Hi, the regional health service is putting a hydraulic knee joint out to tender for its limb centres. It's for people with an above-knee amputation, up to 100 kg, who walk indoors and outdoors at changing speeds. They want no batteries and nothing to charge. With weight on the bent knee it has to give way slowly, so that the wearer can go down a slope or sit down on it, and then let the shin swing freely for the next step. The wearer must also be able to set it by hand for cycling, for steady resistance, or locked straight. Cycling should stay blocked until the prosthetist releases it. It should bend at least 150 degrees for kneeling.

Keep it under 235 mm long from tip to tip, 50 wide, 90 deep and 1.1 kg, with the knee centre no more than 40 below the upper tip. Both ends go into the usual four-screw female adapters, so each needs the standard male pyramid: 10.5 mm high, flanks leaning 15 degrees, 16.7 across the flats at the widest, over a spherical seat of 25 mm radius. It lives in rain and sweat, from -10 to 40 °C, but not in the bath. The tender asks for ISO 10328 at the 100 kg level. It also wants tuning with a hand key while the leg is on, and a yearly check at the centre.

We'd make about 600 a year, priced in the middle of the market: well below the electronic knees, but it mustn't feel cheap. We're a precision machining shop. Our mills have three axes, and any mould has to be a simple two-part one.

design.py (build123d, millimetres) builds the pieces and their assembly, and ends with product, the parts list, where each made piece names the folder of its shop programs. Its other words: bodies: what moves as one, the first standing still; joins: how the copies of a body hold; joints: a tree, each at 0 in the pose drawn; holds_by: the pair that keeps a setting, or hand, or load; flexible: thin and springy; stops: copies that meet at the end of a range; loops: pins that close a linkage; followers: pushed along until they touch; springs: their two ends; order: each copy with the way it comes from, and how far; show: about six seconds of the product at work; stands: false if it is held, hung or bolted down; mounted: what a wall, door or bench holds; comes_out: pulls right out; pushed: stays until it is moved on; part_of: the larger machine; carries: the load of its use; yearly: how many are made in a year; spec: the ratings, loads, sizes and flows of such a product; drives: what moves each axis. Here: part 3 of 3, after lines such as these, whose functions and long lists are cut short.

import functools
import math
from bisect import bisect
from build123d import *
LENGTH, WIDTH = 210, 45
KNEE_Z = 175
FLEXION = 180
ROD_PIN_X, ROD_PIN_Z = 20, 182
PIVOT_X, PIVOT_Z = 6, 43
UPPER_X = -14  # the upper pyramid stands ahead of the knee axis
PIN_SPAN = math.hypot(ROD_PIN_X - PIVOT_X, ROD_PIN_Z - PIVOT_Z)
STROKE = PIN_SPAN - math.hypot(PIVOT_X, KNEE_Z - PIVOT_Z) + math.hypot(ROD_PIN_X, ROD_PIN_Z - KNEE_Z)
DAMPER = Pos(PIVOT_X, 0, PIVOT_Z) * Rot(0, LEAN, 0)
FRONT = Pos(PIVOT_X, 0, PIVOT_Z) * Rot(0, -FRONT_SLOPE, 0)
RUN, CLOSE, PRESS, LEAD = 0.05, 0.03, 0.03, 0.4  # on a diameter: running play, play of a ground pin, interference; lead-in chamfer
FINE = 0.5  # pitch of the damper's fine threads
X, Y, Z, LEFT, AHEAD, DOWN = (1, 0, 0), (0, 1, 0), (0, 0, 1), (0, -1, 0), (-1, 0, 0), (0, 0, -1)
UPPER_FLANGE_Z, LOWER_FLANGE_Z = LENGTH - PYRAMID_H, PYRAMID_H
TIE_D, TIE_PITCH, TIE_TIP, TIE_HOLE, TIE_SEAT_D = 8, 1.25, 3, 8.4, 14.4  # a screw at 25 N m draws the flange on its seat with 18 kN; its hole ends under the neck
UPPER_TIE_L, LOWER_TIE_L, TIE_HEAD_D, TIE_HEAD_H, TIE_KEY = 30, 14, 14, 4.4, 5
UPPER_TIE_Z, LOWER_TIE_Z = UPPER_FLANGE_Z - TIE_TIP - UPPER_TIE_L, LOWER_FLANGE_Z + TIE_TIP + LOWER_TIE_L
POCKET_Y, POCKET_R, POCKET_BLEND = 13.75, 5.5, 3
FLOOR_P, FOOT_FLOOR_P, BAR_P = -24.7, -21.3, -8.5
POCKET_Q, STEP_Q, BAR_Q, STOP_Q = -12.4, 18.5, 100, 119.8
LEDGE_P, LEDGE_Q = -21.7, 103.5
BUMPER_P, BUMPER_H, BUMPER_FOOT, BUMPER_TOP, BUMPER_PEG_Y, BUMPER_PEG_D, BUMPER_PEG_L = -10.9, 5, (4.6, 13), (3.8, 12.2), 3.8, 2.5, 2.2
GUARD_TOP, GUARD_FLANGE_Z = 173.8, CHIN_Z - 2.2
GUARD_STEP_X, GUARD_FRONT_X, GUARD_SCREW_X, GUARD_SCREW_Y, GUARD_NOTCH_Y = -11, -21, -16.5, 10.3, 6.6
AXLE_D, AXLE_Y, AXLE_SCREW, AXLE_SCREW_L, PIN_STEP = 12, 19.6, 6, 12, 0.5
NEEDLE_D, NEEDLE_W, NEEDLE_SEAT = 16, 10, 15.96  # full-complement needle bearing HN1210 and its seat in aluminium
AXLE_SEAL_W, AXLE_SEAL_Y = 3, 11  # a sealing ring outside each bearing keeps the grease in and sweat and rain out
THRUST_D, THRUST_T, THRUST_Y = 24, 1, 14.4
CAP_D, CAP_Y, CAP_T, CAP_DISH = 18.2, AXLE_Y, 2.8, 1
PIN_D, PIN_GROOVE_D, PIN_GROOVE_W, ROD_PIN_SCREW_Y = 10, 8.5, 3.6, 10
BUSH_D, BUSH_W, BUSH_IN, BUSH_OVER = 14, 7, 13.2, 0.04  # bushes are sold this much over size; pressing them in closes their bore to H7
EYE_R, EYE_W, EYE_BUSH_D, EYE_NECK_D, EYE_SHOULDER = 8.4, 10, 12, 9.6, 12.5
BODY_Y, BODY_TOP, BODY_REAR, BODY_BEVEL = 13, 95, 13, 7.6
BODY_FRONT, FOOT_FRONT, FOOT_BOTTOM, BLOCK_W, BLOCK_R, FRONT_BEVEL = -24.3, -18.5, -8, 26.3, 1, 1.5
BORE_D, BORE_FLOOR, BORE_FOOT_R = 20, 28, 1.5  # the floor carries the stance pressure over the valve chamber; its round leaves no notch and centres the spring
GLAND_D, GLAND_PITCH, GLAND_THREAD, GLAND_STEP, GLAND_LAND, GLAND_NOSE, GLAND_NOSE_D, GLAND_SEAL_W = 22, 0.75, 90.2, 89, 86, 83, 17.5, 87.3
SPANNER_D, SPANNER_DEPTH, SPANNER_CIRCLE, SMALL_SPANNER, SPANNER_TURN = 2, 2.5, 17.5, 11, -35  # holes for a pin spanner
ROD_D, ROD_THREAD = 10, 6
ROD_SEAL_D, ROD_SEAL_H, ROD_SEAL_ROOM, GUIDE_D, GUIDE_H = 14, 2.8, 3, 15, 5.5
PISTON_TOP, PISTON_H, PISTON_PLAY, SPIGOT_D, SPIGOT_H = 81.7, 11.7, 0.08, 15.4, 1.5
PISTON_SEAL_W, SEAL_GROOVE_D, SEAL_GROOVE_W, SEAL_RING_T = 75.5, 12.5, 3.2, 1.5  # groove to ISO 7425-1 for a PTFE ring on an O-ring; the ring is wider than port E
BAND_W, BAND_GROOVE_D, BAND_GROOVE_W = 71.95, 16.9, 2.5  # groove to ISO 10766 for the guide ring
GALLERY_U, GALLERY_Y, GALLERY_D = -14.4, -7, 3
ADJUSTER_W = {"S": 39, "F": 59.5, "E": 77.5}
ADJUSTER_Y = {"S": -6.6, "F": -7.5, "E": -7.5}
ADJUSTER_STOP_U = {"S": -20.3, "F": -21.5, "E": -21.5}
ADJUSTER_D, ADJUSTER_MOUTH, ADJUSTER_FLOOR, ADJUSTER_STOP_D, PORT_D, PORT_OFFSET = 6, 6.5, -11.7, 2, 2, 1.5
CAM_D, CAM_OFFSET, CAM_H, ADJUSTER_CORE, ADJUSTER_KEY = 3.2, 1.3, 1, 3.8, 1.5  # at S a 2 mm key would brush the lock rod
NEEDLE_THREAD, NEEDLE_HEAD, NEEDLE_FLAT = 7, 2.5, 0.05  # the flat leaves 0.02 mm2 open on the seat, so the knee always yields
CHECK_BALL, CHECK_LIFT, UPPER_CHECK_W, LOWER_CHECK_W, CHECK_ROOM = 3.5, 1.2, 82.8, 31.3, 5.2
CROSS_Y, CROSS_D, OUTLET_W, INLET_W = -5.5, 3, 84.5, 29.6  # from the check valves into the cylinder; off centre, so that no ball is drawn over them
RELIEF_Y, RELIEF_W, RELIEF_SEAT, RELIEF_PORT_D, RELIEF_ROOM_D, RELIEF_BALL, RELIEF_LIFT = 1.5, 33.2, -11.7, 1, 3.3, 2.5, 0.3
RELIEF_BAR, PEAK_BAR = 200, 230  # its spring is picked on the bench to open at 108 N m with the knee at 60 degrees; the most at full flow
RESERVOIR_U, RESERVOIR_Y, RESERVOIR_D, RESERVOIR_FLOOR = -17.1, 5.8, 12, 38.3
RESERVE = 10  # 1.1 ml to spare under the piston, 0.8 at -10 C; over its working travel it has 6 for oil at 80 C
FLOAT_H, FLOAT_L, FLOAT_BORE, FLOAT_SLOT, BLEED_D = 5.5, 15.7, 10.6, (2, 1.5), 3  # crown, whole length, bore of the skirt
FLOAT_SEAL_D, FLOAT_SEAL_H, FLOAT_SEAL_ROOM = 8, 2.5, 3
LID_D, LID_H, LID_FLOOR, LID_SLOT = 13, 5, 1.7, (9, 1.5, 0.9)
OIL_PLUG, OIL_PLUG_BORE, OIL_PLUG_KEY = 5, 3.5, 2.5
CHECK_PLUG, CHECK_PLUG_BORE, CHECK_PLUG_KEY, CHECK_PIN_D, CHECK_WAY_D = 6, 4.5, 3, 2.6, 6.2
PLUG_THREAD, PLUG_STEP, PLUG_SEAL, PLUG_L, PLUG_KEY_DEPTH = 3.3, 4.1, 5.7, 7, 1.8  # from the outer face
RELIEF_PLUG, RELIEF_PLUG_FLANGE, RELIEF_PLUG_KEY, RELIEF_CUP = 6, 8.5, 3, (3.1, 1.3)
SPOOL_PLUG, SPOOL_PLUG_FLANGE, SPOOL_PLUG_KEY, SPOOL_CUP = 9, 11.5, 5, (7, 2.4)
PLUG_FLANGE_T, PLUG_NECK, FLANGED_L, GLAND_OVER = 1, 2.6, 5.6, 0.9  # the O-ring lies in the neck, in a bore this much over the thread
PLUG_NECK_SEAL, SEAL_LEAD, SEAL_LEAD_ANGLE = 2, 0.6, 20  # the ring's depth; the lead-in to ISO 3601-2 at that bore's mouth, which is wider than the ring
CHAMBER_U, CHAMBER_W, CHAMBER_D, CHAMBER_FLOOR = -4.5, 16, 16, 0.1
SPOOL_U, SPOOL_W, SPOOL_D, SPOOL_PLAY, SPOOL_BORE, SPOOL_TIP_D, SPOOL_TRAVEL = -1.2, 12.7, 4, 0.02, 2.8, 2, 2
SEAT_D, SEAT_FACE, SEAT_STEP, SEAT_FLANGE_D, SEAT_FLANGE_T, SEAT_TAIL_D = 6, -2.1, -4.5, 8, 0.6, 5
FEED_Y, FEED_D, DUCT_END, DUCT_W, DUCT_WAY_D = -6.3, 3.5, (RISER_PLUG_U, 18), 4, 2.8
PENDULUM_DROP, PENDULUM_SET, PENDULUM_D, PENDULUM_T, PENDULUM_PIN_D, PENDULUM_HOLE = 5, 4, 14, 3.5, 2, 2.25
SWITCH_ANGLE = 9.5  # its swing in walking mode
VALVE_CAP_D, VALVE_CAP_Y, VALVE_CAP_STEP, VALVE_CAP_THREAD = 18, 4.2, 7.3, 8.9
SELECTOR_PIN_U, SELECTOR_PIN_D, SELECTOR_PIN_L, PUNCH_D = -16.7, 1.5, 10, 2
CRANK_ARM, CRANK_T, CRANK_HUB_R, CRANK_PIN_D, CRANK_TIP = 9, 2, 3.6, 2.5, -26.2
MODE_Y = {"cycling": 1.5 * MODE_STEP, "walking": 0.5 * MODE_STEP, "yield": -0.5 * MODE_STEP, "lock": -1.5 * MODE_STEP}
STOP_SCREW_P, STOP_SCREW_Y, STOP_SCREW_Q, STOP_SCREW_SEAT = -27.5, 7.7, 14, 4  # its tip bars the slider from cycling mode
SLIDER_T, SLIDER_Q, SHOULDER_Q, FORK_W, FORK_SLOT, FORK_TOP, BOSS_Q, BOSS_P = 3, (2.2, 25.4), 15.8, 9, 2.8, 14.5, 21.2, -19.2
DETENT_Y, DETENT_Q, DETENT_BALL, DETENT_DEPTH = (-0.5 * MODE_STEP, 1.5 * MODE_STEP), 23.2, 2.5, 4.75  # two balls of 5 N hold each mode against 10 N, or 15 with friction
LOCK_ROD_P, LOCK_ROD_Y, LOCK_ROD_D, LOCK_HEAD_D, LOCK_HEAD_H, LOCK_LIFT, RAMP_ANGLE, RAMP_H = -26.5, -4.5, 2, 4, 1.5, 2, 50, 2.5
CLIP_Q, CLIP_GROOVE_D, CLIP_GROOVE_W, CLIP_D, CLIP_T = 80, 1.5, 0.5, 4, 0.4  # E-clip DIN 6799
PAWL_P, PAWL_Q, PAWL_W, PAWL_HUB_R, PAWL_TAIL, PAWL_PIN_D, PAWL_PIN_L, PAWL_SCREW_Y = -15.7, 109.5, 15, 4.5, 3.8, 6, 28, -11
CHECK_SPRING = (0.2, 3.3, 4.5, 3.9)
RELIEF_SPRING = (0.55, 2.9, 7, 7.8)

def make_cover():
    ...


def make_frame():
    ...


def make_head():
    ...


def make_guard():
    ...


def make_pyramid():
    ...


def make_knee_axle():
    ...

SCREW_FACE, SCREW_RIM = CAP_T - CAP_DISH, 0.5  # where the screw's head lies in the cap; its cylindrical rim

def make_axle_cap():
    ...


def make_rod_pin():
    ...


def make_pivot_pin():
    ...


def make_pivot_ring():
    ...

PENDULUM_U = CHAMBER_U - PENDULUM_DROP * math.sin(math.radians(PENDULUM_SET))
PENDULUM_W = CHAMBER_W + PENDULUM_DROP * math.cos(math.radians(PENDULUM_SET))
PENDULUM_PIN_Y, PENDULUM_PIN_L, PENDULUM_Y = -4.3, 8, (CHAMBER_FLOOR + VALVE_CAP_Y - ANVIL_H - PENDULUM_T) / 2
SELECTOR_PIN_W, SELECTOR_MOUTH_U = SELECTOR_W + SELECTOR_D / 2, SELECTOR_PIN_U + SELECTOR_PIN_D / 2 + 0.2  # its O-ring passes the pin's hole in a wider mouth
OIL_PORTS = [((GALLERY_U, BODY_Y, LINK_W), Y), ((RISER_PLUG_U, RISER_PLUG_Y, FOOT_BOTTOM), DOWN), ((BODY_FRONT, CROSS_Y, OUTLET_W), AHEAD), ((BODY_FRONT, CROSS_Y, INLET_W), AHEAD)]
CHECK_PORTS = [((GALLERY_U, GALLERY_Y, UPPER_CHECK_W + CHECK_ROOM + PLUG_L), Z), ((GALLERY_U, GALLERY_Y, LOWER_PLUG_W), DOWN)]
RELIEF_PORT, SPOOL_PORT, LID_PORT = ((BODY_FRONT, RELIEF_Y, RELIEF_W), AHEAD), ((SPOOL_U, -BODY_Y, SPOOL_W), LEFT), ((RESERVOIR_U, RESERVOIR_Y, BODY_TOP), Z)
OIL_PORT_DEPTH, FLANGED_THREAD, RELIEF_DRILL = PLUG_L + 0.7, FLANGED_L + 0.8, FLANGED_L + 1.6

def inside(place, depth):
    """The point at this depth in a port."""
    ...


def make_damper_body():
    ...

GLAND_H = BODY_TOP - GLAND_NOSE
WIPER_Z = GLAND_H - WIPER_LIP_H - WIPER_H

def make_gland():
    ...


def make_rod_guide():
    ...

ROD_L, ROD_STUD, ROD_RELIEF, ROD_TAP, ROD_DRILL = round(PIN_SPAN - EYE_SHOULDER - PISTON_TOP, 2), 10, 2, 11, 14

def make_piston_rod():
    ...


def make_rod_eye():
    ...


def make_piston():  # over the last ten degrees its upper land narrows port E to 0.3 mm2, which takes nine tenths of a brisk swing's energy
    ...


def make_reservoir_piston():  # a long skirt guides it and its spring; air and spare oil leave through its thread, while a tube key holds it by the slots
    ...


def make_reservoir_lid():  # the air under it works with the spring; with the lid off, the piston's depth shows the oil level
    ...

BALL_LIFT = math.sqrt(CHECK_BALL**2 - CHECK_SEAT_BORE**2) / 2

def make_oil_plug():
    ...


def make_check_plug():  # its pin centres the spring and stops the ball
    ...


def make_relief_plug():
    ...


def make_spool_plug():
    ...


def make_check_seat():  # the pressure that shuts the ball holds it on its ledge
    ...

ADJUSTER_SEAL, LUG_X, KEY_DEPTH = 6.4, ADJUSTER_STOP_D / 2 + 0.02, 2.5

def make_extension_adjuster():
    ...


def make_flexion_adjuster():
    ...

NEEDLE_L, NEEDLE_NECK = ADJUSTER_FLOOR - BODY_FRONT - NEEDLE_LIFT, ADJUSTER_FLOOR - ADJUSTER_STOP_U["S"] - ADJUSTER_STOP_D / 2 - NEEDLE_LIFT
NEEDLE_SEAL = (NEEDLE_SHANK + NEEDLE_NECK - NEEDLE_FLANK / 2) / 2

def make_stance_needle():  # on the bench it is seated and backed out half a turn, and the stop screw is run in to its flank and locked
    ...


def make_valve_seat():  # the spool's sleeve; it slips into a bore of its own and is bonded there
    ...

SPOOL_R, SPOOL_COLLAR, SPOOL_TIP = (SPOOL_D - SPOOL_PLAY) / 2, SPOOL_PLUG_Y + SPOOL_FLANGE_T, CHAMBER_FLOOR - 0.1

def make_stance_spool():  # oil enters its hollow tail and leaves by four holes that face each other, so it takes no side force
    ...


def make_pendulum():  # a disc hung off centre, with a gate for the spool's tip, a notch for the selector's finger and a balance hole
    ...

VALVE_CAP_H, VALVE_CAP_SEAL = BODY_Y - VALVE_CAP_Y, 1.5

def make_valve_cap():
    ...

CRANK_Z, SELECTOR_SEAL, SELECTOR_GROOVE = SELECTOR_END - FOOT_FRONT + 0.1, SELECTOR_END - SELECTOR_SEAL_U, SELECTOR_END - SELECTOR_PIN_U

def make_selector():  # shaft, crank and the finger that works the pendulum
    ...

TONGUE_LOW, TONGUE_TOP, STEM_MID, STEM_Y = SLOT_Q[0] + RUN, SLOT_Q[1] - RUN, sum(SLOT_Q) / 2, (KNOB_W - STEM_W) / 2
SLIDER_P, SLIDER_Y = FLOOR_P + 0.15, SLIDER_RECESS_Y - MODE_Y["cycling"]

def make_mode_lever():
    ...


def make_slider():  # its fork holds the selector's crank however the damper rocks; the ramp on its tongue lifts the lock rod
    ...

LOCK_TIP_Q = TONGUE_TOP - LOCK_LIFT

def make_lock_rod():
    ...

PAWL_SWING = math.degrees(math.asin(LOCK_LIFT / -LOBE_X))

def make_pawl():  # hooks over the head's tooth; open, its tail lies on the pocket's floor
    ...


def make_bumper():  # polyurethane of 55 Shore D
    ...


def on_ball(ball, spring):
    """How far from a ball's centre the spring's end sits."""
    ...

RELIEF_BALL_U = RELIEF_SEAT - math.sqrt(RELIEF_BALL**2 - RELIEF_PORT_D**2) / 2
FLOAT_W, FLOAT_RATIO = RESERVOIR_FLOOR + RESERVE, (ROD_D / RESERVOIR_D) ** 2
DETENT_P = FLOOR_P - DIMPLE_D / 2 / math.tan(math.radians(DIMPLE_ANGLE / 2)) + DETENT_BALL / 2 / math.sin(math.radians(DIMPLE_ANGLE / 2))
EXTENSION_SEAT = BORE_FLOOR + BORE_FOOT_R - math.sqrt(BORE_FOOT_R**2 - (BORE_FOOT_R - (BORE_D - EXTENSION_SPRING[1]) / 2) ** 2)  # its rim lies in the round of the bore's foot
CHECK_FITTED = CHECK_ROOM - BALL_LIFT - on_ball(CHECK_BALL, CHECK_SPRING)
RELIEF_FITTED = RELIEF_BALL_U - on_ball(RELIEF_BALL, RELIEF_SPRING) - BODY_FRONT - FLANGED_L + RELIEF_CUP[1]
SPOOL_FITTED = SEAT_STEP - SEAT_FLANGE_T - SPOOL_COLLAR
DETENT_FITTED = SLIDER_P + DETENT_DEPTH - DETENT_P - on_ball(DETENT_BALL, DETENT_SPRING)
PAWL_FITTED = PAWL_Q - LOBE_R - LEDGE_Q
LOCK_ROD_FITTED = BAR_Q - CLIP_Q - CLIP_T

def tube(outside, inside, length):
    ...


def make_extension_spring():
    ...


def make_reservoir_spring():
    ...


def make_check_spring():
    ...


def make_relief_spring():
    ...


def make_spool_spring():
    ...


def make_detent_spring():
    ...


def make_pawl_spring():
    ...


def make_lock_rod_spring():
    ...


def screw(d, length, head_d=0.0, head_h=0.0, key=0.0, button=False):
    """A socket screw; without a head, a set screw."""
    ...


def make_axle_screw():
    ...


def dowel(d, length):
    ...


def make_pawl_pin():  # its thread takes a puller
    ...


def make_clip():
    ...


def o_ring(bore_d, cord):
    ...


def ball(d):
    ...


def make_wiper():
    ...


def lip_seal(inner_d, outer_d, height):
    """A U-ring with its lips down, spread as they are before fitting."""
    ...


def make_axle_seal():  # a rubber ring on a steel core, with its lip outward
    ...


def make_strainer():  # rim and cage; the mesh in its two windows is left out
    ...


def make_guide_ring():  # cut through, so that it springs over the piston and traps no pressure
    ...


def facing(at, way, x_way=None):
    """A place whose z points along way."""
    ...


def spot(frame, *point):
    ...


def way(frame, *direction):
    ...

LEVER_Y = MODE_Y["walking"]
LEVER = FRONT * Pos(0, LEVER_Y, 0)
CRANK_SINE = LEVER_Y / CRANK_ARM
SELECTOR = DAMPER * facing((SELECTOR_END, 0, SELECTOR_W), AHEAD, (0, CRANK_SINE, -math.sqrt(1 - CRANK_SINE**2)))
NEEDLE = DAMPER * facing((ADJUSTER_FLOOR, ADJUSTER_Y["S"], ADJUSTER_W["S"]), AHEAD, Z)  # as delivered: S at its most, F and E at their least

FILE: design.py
ADJUSTERS = {name: DAMPER * facing((ADJUSTER_FLOOR - RUN, ADJUSTER_Y[name], ADJUSTER_W[name]), AHEAD, DOWN) for name in "FE"}
ADJUSTER_STOPS = {name: DAMPER * facing((ADJUSTER_STOP_U[name], ADJUSTER_Y[name] - ADJUSTER_CORE / 2, w), LEFT) for name, w in ADJUSTER_W.items()}
SPOOL, RESERVOIR = DAMPER * facing((SPOOL_U, 0, SPOOL_W), Y, X), DAMPER * Pos(RESERVOIR_U, RESERVOIR_Y, 0)
RELIEF = DAMPER * facing((RELIEF_BALL_U, RELIEF_Y, RELIEF_W), AHEAD)
LOCK_ROD = FRONT * Pos(LOCK_ROD_P, LOCK_ROD_Y, 0)
OIL_PLUGS, CHECK_PLUGS = ([DAMPER * facing(*place) for place in ports] for ports in (OIL_PORTS, CHECK_PORTS))
RELIEF_PLUG_PLACE, SPOOL_PLUG_PLACE = DAMPER * facing(*RELIEF_PORT), DAMPER * facing(*SPOOL_PORT)
UPPER_BALL_W, LOWER_BALL_W = UPPER_CHECK_W + BALL_LIFT, LOWER_CHECK_W - BALL_LIFT
CHECK_REACH, RELIEF_REACH = on_ball(CHECK_BALL, CHECK_SPRING) + CHECK_FITTED, on_ball(RELIEF_BALL, RELIEF_SPRING) + RELIEF_FITTED

if __name__ == "__main__":
    pyramid, axle_cap, axle_screw, pivot_ring, check_spring = make_pyramid(), make_axle_cap(), make_axle_screw(), make_pivot_ring(), make_check_spring()
    needle_bearing, thrust_washer, pivot_bush = tube(NEEDLE_D, AXLE_D, NEEDLE_W), tube(THRUST_D, AXLE_D + 0.2, THRUST_T), tube(BUSH_D + BUSH_OVER, PIN_D, BUSH_W)
    small_seal, check_ball, cam_stop, guard_screw = o_ring(4.2, 1), ball(CHECK_BALL), screw(ADJUSTER_STOP_D, 3), screw(3, 8, 5.7, 1.65, 2, True)
    oil_plug, oil_plug_seal, check_plug, check_plug_seal, check_seat = make_oil_plug(), o_ring(2, 1), make_check_plug(), o_ring(3, 1), make_check_seat()
    axle_seal, detent_ball, detent_spring = make_axle_seal(), ball(DETENT_BALL), make_detent_spring()
    assembly = Compound(children=[
        make_frame(),  # Frame-1
        make_cover(),  # Front cover-1
        make_head(),  # Head-1
        make_guard(),  # Guard-1
        facing((UPPER_X, 0, UPPER_FLANGE_Z), Z, Y) * pyramid,  # Pyramid-1
        facing((0, 0, LOWER_FLANGE_Z), DOWN, Y) * pyramid,  # Pyramid-2
        facing((UPPER_X, 0, UPPER_TIE_Z), DOWN) * screw(TIE_D, UPPER_TIE_L, TIE_HEAD_D, TIE_HEAD_H, TIE_KEY, True),  # Pyramid screw-1
        facing((0, 0, LOWER_TIE_Z), Z) * screw(TIE_D, LOWER_TIE_L, TIE_HEAD_D, TIE_HEAD_H, TIE_KEY, True),  # Lower pyramid screw-1
        *[facing((GUARD_SCREW_X, s * GUARD_SCREW_Y, GUARD_FLANGE_Z), DOWN) * guard_screw for s in (-1, 1)],  # Guard screw
        facing((0, 0, KNEE_Z), Y) * make_knee_axle(),  # Knee axle-1
        *[facing((0, s * (AXLE_SEAL_Y - 0.2 - NEEDLE_W), KNEE_Z), (0, s, 0)) * needle_bearing for s in (-1, 1)],  # Needle bearing
        *[facing((0, s * AXLE_SEAL_Y, KNEE_Z), (0, s, 0)) * axle_seal for s in (-1, 1)],  # Axle seal
        *[facing((0, s * THRUST_Y, KNEE_Z), (0, s, 0)) * thrust_washer for s in (-1, 1)],  # Thrust washer
        *[facing((0, s * CAP_Y, KNEE_Z), (0, s, 0)) * axle_cap for s in (-1, 1)],  # Axle cap
        *[facing((0, s * (CAP_Y + SCREW_FACE), KNEE_Z), (0, s, 0), X) * axle_screw for s in (-1, 1)],  # Axle screw
        facing((ROD_PIN_X, 0, ROD_PIN_Z), Y) * make_rod_pin(),  # Rod pin-1
        facing((ROD_PIN_X + PIN_GROOVE_D / 2 + 4, ROD_PIN_SCREW_Y, ROD_PIN_Z), X) * screw(3, 4),  # Rod pin screw-1
        *[facing((PIVOT_X, s * POCKET_Y, PIVOT_Z), (0, s, 0)) * pivot_ring for s in (-1, 1)],  # Pivot ring
        *[facing((PIVOT_X, s * BUSH_IN, PIVOT_Z), (0, s, 0)) * pivot_bush for s in (-1, 1)],  # Pivot bush
        DAMPER * facing((0, 0, 0), Y) * make_pivot_pin(),  # Pivot pin-1
        DAMPER * make_damper_body(),  # Damper body-1
        DAMPER * Pos(0, 0, GLAND_NOSE) * Rot(0, 0, SPANNER_TURN) * make_gland(),  # Gland-1
        DAMPER * Pos(0, 0, GLAND_SEAL_W) * o_ring(18.5, 1),  # Gland seal-1
        DAMPER * Pos(0, 0, GLAND_NOSE) * make_rod_guide(),  # Rod guide-1
        DAMPER * Pos(0, 0, GLAND_NOSE + GUIDE_H + ROD_SEAL_ROOM - ROD_SEAL_H) * lip_seal(ROD_D, ROD_SEAL_D, ROD_SEAL_H),  # Rod seal-1
        DAMPER * Pos(0, 0, GLAND_NOSE + WIPER_Z) * make_wiper(),  # Wiper-1
        DAMPER * Pos(0, 0, PISTON_TOP) * make_piston_rod(),  # Piston rod-1
        DAMPER * Pos(0, 0, PIN_SPAN) * make_rod_eye(),  # Rod eye-1
        facing((ROD_PIN_X, -EYE_W / 2, ROD_PIN_Z), Y) * tube(EYE_BUSH_D + BUSH_OVER, PIN_D, EYE_W),  # Eye bush-1
        DAMPER * Pos(0, 0, PISTON_TOP) * make_piston(),  # Piston-1
        DAMPER * Pos(0, 0, PISTON_SEAL_W) * o_ring(12, 2.6),  # Piston seal-1
        DAMPER * Pos(0, 0, PISTON_SEAL_W - SEAL_GROOVE_W / 2 + 0.1) * tube(BORE_D, BORE_D - 2 * SEAL_RING_T, SEAL_GROOVE_W - 0.2),  # Glide ring-1
        DAMPER * Pos(0, 0, BAND_W - BAND_GROOVE_W / 2 + RUN) * make_guide_ring(),  # Guide ring-1
        DAMPER * Pos(0, 0, EXTENSION_SEAT) * make_extension_spring(),  # Extension spring-1
        RESERVOIR * Pos(0, 0, FLOAT_W) * make_reservoir_piston(),  # Reservoir piston-1
        RESERVOIR * Pos(0, 0, FLOAT_W + (FLOAT_H + FLOAT_SEAL_ROOM) / 2 - FLOAT_SEAL_H) * lip_seal(FLOAT_SEAL_D, RESERVOIR_D, FLOAT_SEAL_H),  # Reservoir seal-1
        RESERVOIR * Pos(0, 0, FLOAT_W + FLOAT_H) * tube(7, 3.2, 0.5),  # Bleed washer-1
        RESERVOIR * Pos(0, 0, FLOAT_W + FLOAT_H + 0.5) * screw(BLEED_D, 5, 5.7, 1.65, 2, True),  # Bleed screw-1
        RESERVOIR * Pos(0, 0, FLOAT_W + FLOAT_H) * make_reservoir_spring(),  # Reservoir spring-1
        RESERVOIR * Pos(0, 0, BODY_TOP) * make_reservoir_lid(),  # Reservoir lid-1
        NEEDLE * make_stance_needle(),  # Stance needle-1
        ADJUSTERS["F"] * make_flexion_adjuster(),  # Flexion adjuster-1

        ADJUSTERS["E"] * make_extension_adjuster(),  # Extension adjuster-1
        NEEDLE * Pos(0, 0, NEEDLE_SEAL) * small_seal,  # Spindle seal-1
        ADJUSTERS["F"] * Pos(0, 0, ADJUSTER_SEAL) * small_seal,  # Spindle seal-2
        ADJUSTERS["E"] * Pos(0, 0, ADJUSTER_SEAL) * small_seal,  # Spindle seal-3
        SELECTOR * Pos(0, 0, SELECTOR_SEAL) * small_seal,  # Spindle seal-4
        ADJUSTER_STOPS["S"] * Pos(0, 0, 4.3) * screw(ADJUSTER_STOP_D, 4),  # Needle stop screw-1
        *[ADJUSTER_STOPS[name] * Pos(0, 0, 3.25) * cam_stop for name in "FE"],  # Adjuster stop screw
        *[DAMPER * Pos(GALLERY_U, GALLERY_Y, w) * check_ball for w in (UPPER_BALL_W, LOWER_BALL_W)],  # Check ball
        *[DAMPER * Pos(GALLERY_U, GALLERY_Y, w) * check_spring for w in (UPPER_BALL_W + CHECK_REACH - CHECK_FITTED, LOWER_BALL_W - CHECK_REACH)],  # Check spring
        *[place * Pos(0, 0, -PLUG_L - CHECK_ROOM) * check_seat for place in CHECK_PLUGS],  # Check seat
        *[place * check_plug for place in CHECK_PLUGS],  # Check plug
        *[place * Pos(0, 0, -PLUG_SEAL) * check_plug_seal for place in CHECK_PLUGS],  # Check plug seal
        *[place * oil_plug for place in OIL_PLUGS],  # Oil plug
        *[place * Pos(0, 0, -PLUG_SEAL) * oil_plug_seal for place in OIL_PLUGS],  # Oil plug seal
        RELIEF * ball(RELIEF_BALL),  # Relief ball-1
        RELIEF * Pos(0, 0, RELIEF_REACH - RELIEF_FITTED) * make_relief_spring(),  # Relief spring-1
        RELIEF_PLUG_PLACE * make_relief_plug(),  # Relief plug-1
        RELIEF_PLUG_PLACE * Pos(0, 0, -PLUG_NECK_SEAL) * o_ring(5, 1),  # Relief plug seal-1
        DAMPER * Pos(SPOOL_U, FEED_Y, BORE_FLOOR) * make_strainer(),  # Strainer-1
        SPOOL * make_valve_seat(),  # Valve seat-1
        SPOOL * make_stance_spool(),  # Stance spool-1
        SPOOL * Pos(0, 0, SPOOL_COLLAR) * make_spool_spring(),  # Spool spring-1
        SPOOL_PLUG_PLACE * make_spool_plug(),  # Spool plug-1
        SPOOL_PLUG_PLACE * Pos(0, 0, -PLUG_NECK_SEAL) * o_ring(8, 1),  # Spool plug seal-1
        DAMPER * facing((PENDULUM_U, PENDULUM_PIN_Y, PENDULUM_W), Y) * dowel(PENDULUM_PIN_D, PENDULUM_PIN_L),  # Pendulum pin-1
        DAMPER * Pos(PENDULUM_U, PENDULUM_Y, PENDULUM_W) * Rot(0, -PENDULUM_SET, 0) * make_pendulum(),  # Pendulum-1
        DAMPER * facing((CHAMBER_U, VALVE_CAP_Y, CHAMBER_W), Y) * make_valve_cap(),  # Valve cap-1
        DAMPER * facing((CHAMBER_U, VALVE_CAP_Y + VALVE_CAP_SEAL, CHAMBER_W), Y) * o_ring(14, 1),  # Valve cap seal-1
        SELECTOR * make_selector(),  # Selector-1
        DAMPER * facing((SELECTOR_PIN_U, SELECTOR_PIN_L / 2, SELECTOR_PIN_W), LEFT) * tube(SELECTOR_PIN_D, 0.9, SELECTOR_PIN_L),  # Selector pin-1
        LEVER * make_mode_lever(),  # Mode lever-1
        LEVER * make_slider(),  # Slider-1
        LEVER * facing((SLIDER_P + SLIDER_T, STEM_Y, STEM_MID), X) * screw(2.5, 8, 4.7, 1.4, 1.5, True),  # Slider screw-1
        *[LEVER * Pos(DETENT_P, y, DETENT_Q) * detent_ball for y in DETENT_Y],  # Detent ball
        *[LEVER * facing((SLIDER_P + DETENT_DEPTH, y, DETENT_Q), AHEAD) * detent_spring for y in DETENT_Y],  # Detent spring
        FRONT * facing((STOP_SCREW_P, STOP_SCREW_Y, STOP_SCREW_Q), AHEAD) * screw(3, 4),  # Cycling stop screw-1
        LOCK_ROD * Pos(0, 0, LOCK_TIP_Q) * make_lock_rod(),  # Lock rod-1
        LOCK_ROD * Pos(0, 0, CLIP_Q) * make_clip(),  # Lock rod clip-1
        LOCK_ROD * Pos(0, 0, CLIP_Q + CLIP_T) * make_lock_rod_spring(),  # Lock rod spring-1
        FRONT * Pos(PAWL_P, 0, PAWL_Q) * make_pawl(),  # Pawl-1
        FRONT * facing((PAWL_P, -PAWL_PIN_L / 2, PAWL_Q), Y) * make_pawl_pin(),  # Pawl pin-1
        FRONT * facing((PAWL_P - PAWL_PIN_D / 2 - 3, PAWL_SCREW_Y, PAWL_Q), AHEAD) * screw(3, 3),  # Pawl pin screw-1
        LOCK_ROD * Pos(0, 0, LEDGE_Q) * make_pawl_spring(),  # Pawl spring-1
        FRONT * Pos(BUMPER_P, 0, STOP_Q) * make_bumper(),  # Bumper-1
    ])


def made(folder, material, finish, **more):
    return {"folder": folder, "material": material, "finish": finish, **more}


def thread(male, d, pitch, start, end):
    return {"male": male, "d": d, "pitch": pitch, "from": list(start), "to": list(end)}


def port_thread(place, d, start, end):
    return thread(False, d, FINE, inside(place, start), inside(place, end))


def plug(folder, d, start, end, material="stainless steel 303", finish="stainless steel"):
    return made(folder, material, finish, threads=[thread(True, d, FINE, (0, 0, -start), (0, 0, -end))])


def stainless(name):
    return {"bought": f"{name} A2", "material": "stainless steel", "finish": "stainless steel"}


def seal(size):
    return {"bought": f"ORING {size}", "material": "rubber NBR", "finish": "black rubber"}


def hard_seal(size):
    """The two wide spigots leave up to 0.08 of gap at 230 bar, which the usual rubber of 70 Shore doesn't bridge."""
    return {**seal(size), "material": "rubber NBR 90 Shore A"}


def put(copies, direction, travel):
    return {"put": copies.split(", "), "from": list(direction), "travel": travel}


def group(name, *steps):
    return {"group": name, "steps": [{"put": [s]} if isinstance(s, str) else s for s in steps]}


def hinge(name, on, moves, at, axis, **more):
    return {"name": name, "type": "hinge", "on": on, "moves": moves, "at": list(at), "axis": list(axis), **more}


def slide(name, on, moves, at, axis, **more):
    return {"name": name, "type": "slide", "on": on, "moves": moves, "at": list(at), "axis": list(axis), **more}


def bend(knee, seconds):
    """A move of the show. The oil that the rod displaces lifts the reservoir's piston."""
    pin = (Pos(0, 0, KNEE_Z) * Rot(0, knee, 0) * Pos(ROD_PIN_X, 0, ROD_PIN_Z - KNEE_Z)).position
    return {"move": {"knee": knee, "reservoir": round(FLOAT_RATIO * (PIN_SPAN - (pin - DAMPER.position).length), 1)}, "seconds": seconds}


U_REAR, U_AHEAD, W_UP, W_DOWN = (way(DAMPER, *d) for d in (X, AHEAD, Z, DOWN))
P_REAR, P_AHEAD, Q_UP = (way(FRONT, *d) for d in (X, AHEAD, Z))
BLACK, STEEL, ALLOY, STAINLESS = "#12121c anodised aluminium", "stainless steel", "aluminium 7075-T6", "stainless steel 303"
MODE = {name: y - LEVER_Y for name, y in MODE_Y.items()}
CRANK_TURN = {name: math.degrees(math.asin(y / CRANK_ARM) - math.asin(CRANK_SINE)) for name, y in MODE_Y.items()}
PENDULUM_PLAY = math.degrees(2 * math.asin((CHAMBER_D - PENDULUM_D) / 4 / PENDULUM_DROP))
ADJUSTER_STOP_SCREWS = ["Needle stop screw-1", "Adjuster stop screw-1", "Adjuster stop screw-2"]
STOP_SCREW_OUT = 32 * 360
WEARER = 1000  # N, of a 100 kg wearer
PLUGS = {"Oil plug": len(OIL_PORTS), "Check plug": len(CHECK_PORTS), "Relief plug": 1, "Spool plug": 1}
PLUG_COPIES = {f"{name}-{n}": f"{name} seal-{n}" for name, count in PLUGS.items() for n in range(1, count + 1)}  # each with its O-ring
DETENTS = {1: "detent", 2: "second detent"}
FLOAT_RISE = BODY_TOP - LID_H - FLOAT_L - FLOAT_W

# There are no motors, boards or cables: the wearer drives the knee, and about 17 ml of oil sealed in the damper brake it.
product = {
    "name": "Hydraulic prosthetic knee",
    "yearly": 600,
    "pieces": {
        "Frame": made("frame", ALLOY, BLACK),
        "Head": made("head", ALLOY, BLACK),
        "Front cover": made("front_cover", "TPU", "#17181a plastic"),
        "Guard": made("guard", "PA6", "#17181a plastic"),
        "Pyramid": made("pyramid", "stainless steel 420", "matt stainless steel"),  # tempered at 650 C to 28 HRC, where it is tough
        "Knee axle": made("knee_axle", "case-hardening steel 16MnCr5", "steel"),
        "Axle cap": made("axle_cap", ALLOY, BLACK),
        "Rod pin": made("rod_pin", "stainless steel 420", STEEL),
        "Pivot pin": made("pivot_pin", "stainless steel 420", STEEL),
        "Pivot ring": made("pivot_ring", STAINLESS, STEEL),
        "Damper body": made("damper_body", ALLOY, "aluminium", threads=[
            thread(False, GLAND_D, GLAND_PITCH, (0, 0, BODY_TOP), (0, 0, GLAND_THREAD)), port_thread(LID_PORT, LID_D, 0, PLUG_THREAD),
            thread(False, NEEDLE_THREAD, FINE, (BODY_FRONT, ADJUSTER_Y["S"], ADJUSTER_W["S"]), (BODY_FRONT + NEEDLE_HEAD + 1, ADJUSTER_Y["S"], ADJUSTER_W["S"])),
            *[port_thread(place, OIL_PLUG, 0, PLUG_THREAD) for place in OIL_PORTS], *[port_thread(place, CHECK_PLUG, 0, PLUG_THREAD) for place in CHECK_PORTS],
            port_thread(RELIEF_PORT, RELIEF_PLUG, PLUG_NECK, FLANGED_THREAD), port_thread(SPOOL_PORT, SPOOL_PLUG, PLUG_NECK, FLANGED_THREAD),
            thread(False, VALVE_CAP_D, 1, (CHAMBER_U, BODY_Y, CHAMBER_W), (CHAMBER_U, VALVE_CAP_THREAD, CHAMBER_W))]),
        "Gland": made("gland", STAINLESS, STEEL, threads=[thread(True, GLAND_D, GLAND_PITCH, (0, 0, GLAND_THREAD - GLAND_NOSE), (0, 0, GLAND_H))]),
        "Rod guide": made("rod_guide", "phosphor bronze", "bronze"),
        "Piston rod": made("piston_rod", "stainless steel 420", "chrome", threads=[
            thread(True, ROD_THREAD, 1, (0, 0, -ROD_RELIEF), (0, 0, -ROD_STUD)), thread(False, ROD_THREAD, 1, (0, 0, ROD_L), (0, 0, ROD_L - ROD_TAP))]),
        "Rod eye": made("rod_eye", STAINLESS, STEEL, threads=[thread(True, ROD_THREAD, 1, (0, 0, -EYE_SHOULDER - ROD_RELIEF), (0, 0, -EYE_SHOULDER - ROD_STUD))]),
        "Piston": made("piston", "phosphor bronze", "bronze", threads=[thread(False, ROD_THREAD, 1, (0, 0, 0), (0, 0, -PISTON_H - SPIGOT_H))]),
        "Reservoir piston": made("reservoir_piston", "brass C360", "brass"),
        "Reservoir lid": plug("reservoir_lid", LID_D, 0, PLUG_THREAD, "brass C360", "brass"),
        "Stance needle": made("stance_needle", STAINLESS, STEEL, threads=[thread(True, NEEDLE_THREAD, FINE, (0, 0, NEEDLE_L - NEEDLE_HEAD), (0, 0, NEEDLE_L))]),
        "Flexion adjuster": made("flexion_adjuster", STAINLESS, STEEL),
        "Extension adjuster": made("extension_adjuster", STAINLESS, STEEL),
        "Valve seat": made("valve_seat", "phosphor bronze", "bronze"),
        "Stance spool": made("stance_spool", "stainless steel 420", STEEL),
        "Spool plug": plug("spool_plug", SPOOL_PLUG, PLUG_NECK, FLANGED_L),
        "Relief plug": plug("relief_plug", RELIEF_PLUG, PLUG_NECK, FLANGED_L),
        "Check plug": plug("check_plug", CHECK_PLUG, 0, PLUG_THREAD),
        "Oil plug": plug("oil_plug", OIL_PLUG, 0, PLUG_THREAD),
        "Check seat": made("check_seat", STAINLESS, STEEL),
        "Pendulum": made("pendulum", "stainless steel 420", STEEL),
        "Valve cap": made("valve_cap", STAINLESS, STEEL, threads=[thread(True, VALVE_CAP_D, 1, (0, 0, VALVE_CAP_THREAD - VALVE_CAP_Y), (0, 0, VALVE_CAP_H))]),
        "Selector": made("selector", STAINLESS, STEEL),
        "Mode lever": made("mode_lever", STAINLESS, "matt stainless steel"),
        "Slider": made("slider", "acetal (POM)", "black plastic"),
        "Lock rod": made("lock_rod", "stainless steel 304", STEEL),
        "Pawl": made("pawl", "stainless steel 420", STEEL),
        "Bumper": made("bumper", "TPU", "#17181a plastic"),
        **{f"{name} spring": made(f"{name.lower()}_spring", "spring steel", "steel") for name in ("Extension", "Reservoir", "Check", "Relief", "Spool")},
        **{f"{name} spring": made(f"{name.lower().replace(' ', '_')}_spring", "stainless spring steel 301", STEEL) for name in ("Detent", "Pawl", "Lock rod")},
        "Axle screw": {"bought": "countersunk star-socket screw ISO 14581 M6x12 A2", "material": STEEL, "finish": STEEL,
                       "threads": [thread(True, AXLE_SCREW, 1, (0, 0, -3.2), (0, 0, -AXLE_SCREW_L))]},
        "Needle bearing": {"bought": "full-complement drawn-cup needle bearing HN1210, 12x16x10, C0 11.4 kN, packed with waterproof grease", "material": "steel", "finish": "steel", "grams": 5.3},
        "Axle seal": {"bought": "sealing ring G 12x16x3 for drawn-cup bearings, NBR", "material": "rubber NBR", "finish": "black rubber"},
        "Thrust washer": {"bought": "polymer thrust washer 12x24x1", "material": "acetal (POM)", "finish": "black plastic"},  # a bearing compound
        "Pivot bush": {"bought": "oil-filled sintered steel bush 10x14x7", "material": "steel", "finish": "steel"},  # the stock 10x14x8, faced to length
        "Eye bush": {"bought": "PTFE-lined bronze bush 10x12x10", "material": "bronze", "finish": "bronze"},
        "Wiper": {"bought": "snap-in rod wiper 10x13x2", "material": "rubber NBR", "finish": "black rubber"},
        "Glide ring": {"bought": "bronze-filled PTFE piston seal 20x12.5x3.2, 400 bar", "material": "PTFE", "finish": "brown plastic", "flexible": True},
        "Guide ring": {"bought": "split PTFE guide ring 20x16.9x2.5", "material": "PTFE", "finish": "brown plastic", "flexible": True},
        "Rod seal": {"bought": "polyurethane U-ring rod seal 10x14x2.8, 250 bar", "material": "TPU", "finish": "blue plastic"},
        "Reservoir seal": {"bought": "U-ring piston seal 12x8x2.5, NBR", "material": "rubber NBR", "finish": "black rubber"},
        "Gland seal": hard_seal("18.5x1"), "Piston seal": seal("12x2.6"), "Spindle seal": seal("4.2x1"), "Valve cap seal": hard_seal("14x1"),
        "Oil plug seal": seal("2x1"), "Check plug seal": seal("3x1"), "Relief plug seal": seal("5x1"), "Spool plug seal": seal("8x1"),
        "Strainer": {"bought": "press-in filter basket 4x8, brass rim, 40 micron stainless mesh", "material": "brass", "finish": "brass"},
        "Check ball": {"bought": "BALL 3.5"}, "Relief ball": {"bought": "BALL 2.5"}, "Detent ball": {"bought": "BALL 2.5", "material": "stainless steel 420", "finish": STEEL},
        "Bleed screw": {"bought": "ISO7380 M3x5"}, "Bleed washer": {"bought": "NYLON M3"},
        "Needle stop screw": stainless("ISO4026 M2x4"), "Adjuster stop screw": stainless("ISO4026 M2x3"), "Lock rod clip": stainless("DIN6799 1.5"),
        "Selector pin": {"bought": "stainless spring pin ISO 8752 1.5x10", "material": "stainless spring steel 301", "finish": STEEL},
        "Pendulum pin": {"bought": "ISO2338 2x8"},
        "Pawl pin": {"bought": "hardened pull dowel ISO 8735 6 m6 x 28 C1", "material": "stainless steel 420", "finish": STEEL},
        "Pyramid screw": {"bought": "ISO7380 M8x30"}, "Lower pyramid screw": {"bought": "ISO7380 M8x14"},  # class 10.9, zinc flake coated
        "Rod pin screw": stainless("ISO4026 M3x4"), "Pawl pin screw": stainless("ISO4026 M3x3"),
        "Guard screw": {"bought": "ISO7380 M3x8", "finish": "blackened steel"}, "Slider screw": stainless("ISO7380 M2.5x8"),
        "Cycling stop screw": {"bought": "ISO4026 M3x4", "finish": "blackened steel"},  # with a nylon locking patch
    },
    "bodies": {
        "shin": ["Frame-1"],
        "thigh": ["Head-1", "Guard-1", "Pyramid-1", "Pyramid screw-1", "Guard screw-1", "Guard screw-2", "Needle bearing-1", "Needle bearing-2",
                  "Axle seal-1", "Axle seal-2", "Thrust washer-1", "Thrust washer-2", "Rod pin-1", "Rod pin screw-1"],
        "damper": ["Damper body-1", "Pivot pin-1", "Gland-1", "Gland seal-1", "Rod guide-1", "Rod seal-1", "Wiper-1", "Extension spring-1",
                   "Reservoir spring-1", "Reservoir lid-1", *ADJUSTER_STOP_SCREWS, *PLUG_COPIES, *PLUG_COPIES.values(), "Check seat-1", "Check seat-2", "Check spring-1", "Check spring-2",
                   "Relief spring-1", "Spool spring-1", "Strainer-1", "Valve seat-1", "Pendulum pin-1", "Valve cap-1", "Valve cap seal-1", "Selector pin-1"],
        "rod": ["Piston rod-1", "Rod eye-1", "Eye bush-1", "Piston-1", "Piston seal-1", "Glide ring-1", "Guide ring-1"],
        "reservoir piston": ["Reservoir piston-1", "Reservoir seal-1", "Bleed screw-1", "Bleed washer-1"],
        "adjuster S": ["Stance needle-1", "Spindle seal-1"], "adjuster F": ["Flexion adjuster-1", "Spindle seal-2"], "adjuster E": ["Extension adjuster-1", "Spindle seal-3"],
        "upper ball": ["Check ball-1"], "lower ball": ["Check ball-2"], "relief ball": ["Relief ball-1"], "spool": ["Stance spool-1"],
        "pendulum": ["Pendulum-1"], "selector": ["Selector-1", "Spindle seal-4"],
        "lever": ["Mode lever-1", "Slider-1", "Slider screw-1", "Detent spring-1", "Detent spring-2"], **{f"{name} ball": [f"Detent ball-{n}"] for n, name in DETENTS.items()},
        "stop screw": ["Cycling stop screw-1"], "lock rod": ["Lock rod-1", "Lock rod clip-1"], "pawl": ["Pawl-1"],
    },
    "joins": [
        ["Front cover-1", "Frame-1", "snap"], ["Eye bush-1", "Rod eye-1", "press"], ["Rod guide-1", "Gland-1", "press"],
        ["Bumper-1", "Frame-1", "press"], ["Knee axle-1", "Frame-1", "press"], ["Rod pin-1", "Head-1", "press"],
        *[[copy, "Damper body-1", "press"] for copy in ("Pivot pin-1", "Pendulum pin-1", "Selector pin-1", "Check seat-1", "Check seat-2", "Strainer-1")],
        ["Valve seat-1", "Damper body-1", "glue"], ["Pyramid-1", "Head-1", "glue"], ["Pyramid-2", "Frame-1", "glue"],  # retaining compound
        *[[copy, host, "glue"] for host, copies in {  # thread locker of medium strength
            "Damper body-1": [*ADJUSTER_STOP_SCREWS, *PLUG_COPIES, "Reservoir lid-1", "Gland-1", "Valve cap-1"], "Piston rod-1": ["Piston-1", "Rod eye-1"],
            "Head-1": ["Rod pin screw-1", "Guard screw-1", "Guard screw-2"], "Frame-1": ["Pawl pin screw-1"], "Pyramid-1": ["Pyramid screw-1"],
            "Pyramid-2": ["Lower pyramid screw-1"], "Knee axle-1": ["Axle screw-1", "Axle screw-2"], "Mode lever-1": ["Slider screw-1"]}.items() for copy in copies],
        *[join for n in (1, 2) for join in ([f"Needle bearing-{n}", "Head-1", "press"], [f"Axle seal-{n}", "Head-1", "press"],
                                            [f"Pivot ring-{n}", "Frame-1", "press"], [f"Pivot bush-{n}", f"Pivot ring-{n}", "press"])],
    ],
    "joints": [
        hinge("knee", "shin", "thigh", (0, 0, KNEE_Z), Y, range=[0, FLEXION], holds_by="load"),  # the wearer bends it, the oil brakes it, a spring straightens it
        hinge("lower pivot", "shin", "damper", (PIVOT_X, 0, PIVOT_Z), Y),
        slide("piston", "damper", "rod", spot(DAMPER, 0, 0, PISTON_TOP), W_UP, range=[-STROKE - 0.01, 0], holds_by="load"),
        slide("reservoir", "damper", "reservoir piston", spot(RESERVOIR, 0, 0, FLOAT_W), W_UP, range=[-RESERVE, FLOAT_RISE], holds_by="load"),
        {"name": "adjuster S", "type": "screw", "on": "damper", "moves": "adjuster S", "at": spot(NEEDLE, 0, 0, NEEDLE_SEAL), "axis": U_AHEAD,
         "pitch": FINE, "range": [0, 180], "holds_by": ["Spindle seal-1", "Damper body-1"]},
        *[hinge(f"adjuster {name}", "damper", f"adjuster {name}", spot(ADJUSTERS[name], 0, 0, ADJUSTER_SEAL), U_REAR, range=[0, 180],
                holds_by=[f"Spindle seal-{n}", "Damper body-1"]) for n, name in enumerate("FE", 2)],
        slide("upper check valve", "damper", "upper ball", spot(DAMPER, GALLERY_U, GALLERY_Y, UPPER_BALL_W), W_UP, range=[0, CHECK_LIFT], holds_by="load"),
        slide("lower check valve", "damper", "lower ball", spot(DAMPER, GALLERY_U, GALLERY_Y, LOWER_BALL_W), W_DOWN, range=[0, CHECK_LIFT], holds_by="load"),
        slide("relief valve", "damper", "relief ball", spot(RELIEF, 0, 0, 0), U_AHEAD, range=[0, RELIEF_LIFT], holds_by="load"),
        slide("stance valve", "damper", "spool", spot(SPOOL, 0, 0, SEAT_STEP), Y, range=[0, SPOOL_TRAVEL], after={"pendulum": -SWITCH_ANGLE}, holds_by="load"),
        {"name": "stop screw", "type": "screw", "on": "shin", "moves": "stop screw", "at": spot(FRONT, STOP_SCREW_P, STOP_SCREW_Y, STOP_SCREW_Q), "axis": P_AHEAD,
         "pitch": 0.5, "range": [0, STOP_SCREW_OUT], "comes_out": True},  # it is free after eight turns and is then taken away
        slide("mode", "shin", "lever", spot(LEVER, FLOOR_P, 0, STEM_MID), Y, range=[MODE["lock"], MODE["cycling"]], after={"stop screw": STOP_SCREW_OUT}, holds_by=["Detent ball-1", "Frame-1"]),
        *[slide(name, "lever", f"{name} ball", spot(LEVER, DETENT_P, y, DETENT_Q), P_REAR, range=[0, 0.5]) for name, y in zip(DETENTS.values(), DETENT_Y)],
        hinge("selector", "damper", "selector", spot(SELECTOR, 0, 0, SELECTOR_SEAL), U_REAR, range=[CRANK_TURN["lock"], CRANK_TURN["cycling"]]),
        hinge("pendulum", "damper", "pendulum", spot(DAMPER, PENDULUM_U, PENDULUM_Y, PENDULUM_W), LEFT, range=[-PENDULUM_PLAY, PENDULUM_PLAY], holds_by="load"),  # gravity swings it
        slide("lock rod", "shin", "lock rod", spot(FRONT, LOCK_ROD_P, LOCK_ROD_Y, LEDGE_Q), Q_UP, range=[0, LOCK_LIFT]),
        hinge("pawl", "shin", "pawl", spot(FRONT, PAWL_P, 0, PAWL_Q), Y, range=[0, PAWL_SWING]),
    ],
    "loops": [{"between": ["rod", "thigh"], "at": [ROD_PIN_X, 0, ROD_PIN_Z], "axis": list(Y)}],
    "stops": [{"joint": "knee", "at": 0, "between": ["Head-1", "Bumper-1"]}, {"joint": "knee", "at": FLEXION, "between": ["Head-1", "Frame-1"]},
              *[{"joint": "mode", "at": MODE[end], "between": ["Slider-1", "Frame-1"]} for end in ("lock", "cycling")],
              {"joint": "stance valve", "at": 0, "between": ["Stance spool-1", "Spool plug-1"]}, {"joint": "stance valve", "at": SPOOL_TRAVEL, "between": ["Stance spool-1", "Valve seat-1"]},
              *[{"joint": f"{name} check valve", "at": at, "between": [f"Check ball-{n}", f"{stop}-{n}"]}
                for n, name in enumerate(("upper", "lower"), 1) for at, stop in ((0, "Check seat"), (CHECK_LIFT, "Check plug"))],
              {"joint": "reservoir", "at": -RESERVE, "between": ["Reservoir piston-1", "Damper body-1"]}, {"joint": "reservoir", "at": FLOAT_RISE, "between": ["Reservoir piston-1", "Reservoir lid-1"]},
              {"joint": "pawl", "at": 0, "between": ["Pawl-1", "Frame-1"]}],
    "followers": [*[{"joint": name, "between": [f"Detent ball-{n}", "Frame-1"], "toward": -1} for n, name in DETENTS.items()],
                  {"joint": "selector", "between": ["Selector-1", "Slider-1"], "pushed": True},
                  {"joint": "pendulum", "between": ["Pendulum-1", "Selector-1"], "pushed": True},
                  {"joint": "lock rod", "between": ["Lock rod-1", "Slider-1"], "toward": -1},
                  {"joint": "pawl", "between": ["Pawl-1", "Lock rod-1"], "toward": 1}],

    "springs": [
        {"copy": "Extension spring-1", "from": ["damper", spot(DAMPER, 0, 0, EXTENSION_SEAT)], "to": ["rod", spot(DAMPER, 0, 0, PISTON_TOP - PISTON_H)]},
        {"copy": "Reservoir spring-1", "from": ["reservoir piston", spot(RESERVOIR, 0, 0, FLOAT_W + FLOAT_H)], "to": ["damper", spot(RESERVOIR, 0, 0, BODY_TOP - LID_FLOOR)]},
        {"copy": "Relief spring-1", "from": ["damper", spot(RELIEF, 0, 0, RELIEF_REACH)], "to": ["relief ball", spot(RELIEF, 0, 0, RELIEF_REACH - RELIEF_FITTED)]},
        {"copy": "Spool spring-1", "from": ["damper", spot(SPOOL, 0, 0, SPOOL_COLLAR + SPOOL_FITTED)], "to": ["spool", spot(SPOOL, 0, 0, SPOOL_COLLAR)]},
        *[{"copy": f"Check spring-{n}", "from": ["damper", spot(DAMPER, GALLERY_U, GALLERY_Y, w + s * CHECK_REACH)], "to": [body, spot(DAMPER, GALLERY_U, GALLERY_Y, w + s * (CHECK_REACH - CHECK_FITTED))]}
          for n, body, w, s in ((1, "upper ball", UPPER_BALL_W, 1), (2, "lower ball", LOWER_BALL_W, -1))],
        *[{"copy": f"Detent spring-{n}", "from": ["lever", spot(LEVER, SLIDER_P + DETENT_DEPTH, y, DETENT_Q)], "to": [f"{name} ball", spot(LEVER, SLIDER_P + DETENT_DEPTH - DETENT_FITTED, y, DETENT_Q)]}
          for (n, name), y in zip(DETENTS.items(), DETENT_Y)],
        {"copy": "Pawl spring-1", "from": ["shin", spot(LOCK_ROD, 0, 0, LEDGE_Q)], "to": ["pawl", spot(LOCK_ROD, 0, 0, LEDGE_Q + PAWL_FITTED)]},
        {"copy": "Lock rod spring-1", "from": ["shin", spot(LOCK_ROD, 0, 0, BAR_Q)], "to": ["lock rod", spot(LOCK_ROD, 0, 0, BAR_Q - LOCK_ROD_FITTED)]},
    ],
    "order": [
        group("gland", "Gland-1", put("Rod seal-1", W_DOWN, 14), put("Rod guide-1", W_DOWN, 12), put("Wiper-1", W_UP, 6), put("Gland seal-1", W_DOWN, 10)),
        # The PTFE ring is stretched over a fitting cone, and sized back in a sleeve.
        group("piston", "Piston-1", put("Piston seal-1", W_UP, 10), put("Glide ring-1", W_UP, 10), put("Guide ring-1", W_DOWN, 8)),
        group("eye", "Rod eye-1", put("Eye bush-1", Y, 14)),
        group("rod", "Piston rod-1", put("@piston", W_DOWN, 14), put("@gland", W_UP, 50), put("@eye", W_UP, 14)),
        group("reservoir piston", "Reservoir piston-1", put("Reservoir seal-1", W_DOWN, 8)),
        group("valve cap", "Valve cap-1", put("Valve cap seal-1", LEFT, 6)),
        *[group(name, spindle, put(f"Spindle seal-{n}", U_REAR, 12))
          for n, (name, spindle) in enumerate((("S", "Stance needle-1"), ("F", "Flexion adjuster-1"), ("E", "Extension adjuster-1"), ("selector", "Selector-1")), 1)],
        *[group(copy.lower(), copy, put(PLUG_COPIES[copy], way(place, *DOWN), 8)) for copy, place in zip(PLUG_COPIES, [*OIL_PLUGS, *CHECK_PLUGS, RELIEF_PLUG_PLACE, SPOOL_PLUG_PLACE])],
        # The seats are pressed in and, like the relief valve's, coined with a spare ball; then the body is flushed clean. Each valve is tried for leaks before the piston goes in.
        group("damper", "Damper body-1", put("Check seat-1", W_UP, 16), put("Check seat-2", W_DOWN, 43), put("Strainer-1", W_UP, 79),
              put("@oil plug-1", Y, 9), put("@oil plug-2", W_DOWN, 9), put("@oil plug-3", U_AHEAD, 9), put("@oil plug-4", U_AHEAD, 9),
              put("Check ball-2", W_DOWN, 42), put("Check spring-2", W_DOWN, 40), put("@check plug-2", W_DOWN, 37),
              put("Check ball-1", W_UP, 16), put("Check spring-1", W_UP, 14), put("@check plug-1", W_UP, 10),
              put("Relief ball-1", U_AHEAD, 15), put("Relief spring-1", U_AHEAD, 13), put("@relief plug-1", U_AHEAD, 7),
              put("Valve seat-1", LEFT, 13), put("Spool spring-1", LEFT, 10), put("Stance spool-1", LEFT, 15), put("@spool plug-1", LEFT, 7),
              put("Pendulum pin-1", Y, 20), put("Pendulum-1", Y, 15), put("@valve cap", Y, 11),
              put("@selector", U_AHEAD, 12), put("Selector pin-1", Y, 20), put("@S", U_AHEAD, 16), put("@F", U_AHEAD, 14), put("@E", U_AHEAD, 14),
              put(", ".join(ADJUSTER_STOP_SCREWS), LEFT, 6), put("Extension spring-1", W_UP, 72), put("@rod", W_UP, 30),
              # With the rod out, the damper is filled to the brim under vacuum through the reservoir's bore. The piston goes in through a thin sleeve, and down to its depth
              # while the last air and the spare oil escape through it; the bleed screw shuts it, and the oil over it is drawn off.
              put("@reservoir piston", W_UP, 56), put("Bleed washer-1", W_UP, 44), put("Bleed screw-1", W_UP, 49), put("Reservoir spring-1", W_UP, 50), put("Reservoir lid-1", W_UP, 6)),
        group("head", "Head-1", put("Pyramid-1", Z, 14), put("Pyramid screw-1", DOWN, 38), put("Needle bearing-1", LEFT, 16), put("Needle bearing-2", Y, 16),
              put("Axle seal-1", LEFT, 8), put("Axle seal-2", Y, 8), put("Thrust washer-1", LEFT, 8), put("Thrust washer-2", Y, 8), put("Guard-1", DOWN, 20), put("Guard screw-1, Guard screw-2", DOWN, 22)),
        group("slider", "Slider-1", put("Detent spring-1, Detent spring-2", P_AHEAD, 8), put("Detent ball-1, Detent ball-2", P_AHEAD, 6)),
        {"put": ["Frame-1"]}, put("Pyramid-2", DOWN, 14), put("Lower pyramid screw-1", Z, 180),
        put("Pivot ring-1", LEFT, 10), put("Pivot ring-2", Y, 10),
        put("Bumper-1", Q_UP, 30), put("Pawl-1", P_AHEAD, 25), put("Pawl pin-1", Y, 38), put("Pawl pin screw-1", P_AHEAD, 12),
        put("Pawl spring-1", P_AHEAD, 10), put("Lock rod spring-1", P_AHEAD, 10),
        put("Lock rod-1", Q_UP, 120), put("Lock rod clip-1", P_AHEAD, 10),
        put("@slider", P_REAR, 55), put("Mode lever-1", P_AHEAD, 10), put("Slider screw-1", P_REAR, 55),
        put("@head", Q_UP, 45), put("Knee axle-1", LEFT, 45), put("Axle cap-1", LEFT, 6), put("Axle cap-2", Y, 6), put("Axle screw-1", LEFT, 15), put("Axle screw-2", Y, 15),
        put("@damper", P_REAR, 60), put("Pivot pin-1", LEFT, 45), put("Pivot bush-1", LEFT, 10), put("Pivot bush-2", Y, 10), put("Rod pin-1", LEFT, 35), put("Rod pin screw-1", X, 8),
        put("Cycling stop screw-1", P_AHEAD, 12), put("Front cover-1", AHEAD, 32),
    ],
    "show": [bend(65, 0.7), bend(0, 0.6), bend(100, 0.8), bend(170, 0.7), bend(100, 0.6), bend(0, 0.7), {"move": {"mode": MODE["lock"]}, "seconds": 2}],
    "drives": [],
    "stands": False, "mounted": ["Pyramid-2"], "part_of": "above-knee prosthesis",
    "carries": [{"on": ["Pyramid-1"], "newtons": WEARER}],
    "spec": {"size": [None, WIDTH, LENGTH], "grams": 940, "loads": [{"in": "Damper body-1", "bar": PEAK_BAR}],
             "flows": [{"of": "oil", "bar": RELIEF_BAR, "in": spot(DAMPER, 0, 0, BORE_FLOOR + 5), "out": spot(DAMPER, (BORE_D + GLAND_NOSE_D) / 4, 0, OUTLET_W), "bore": 1,
                        "open": {"pendulum": -SWITCH_ANGLE, "stance valve": SPOOL_TRAVEL, "upper check valve": CHECK_LIFT}, "shut": {"upper check valve": CHECK_LIFT}}]},
}
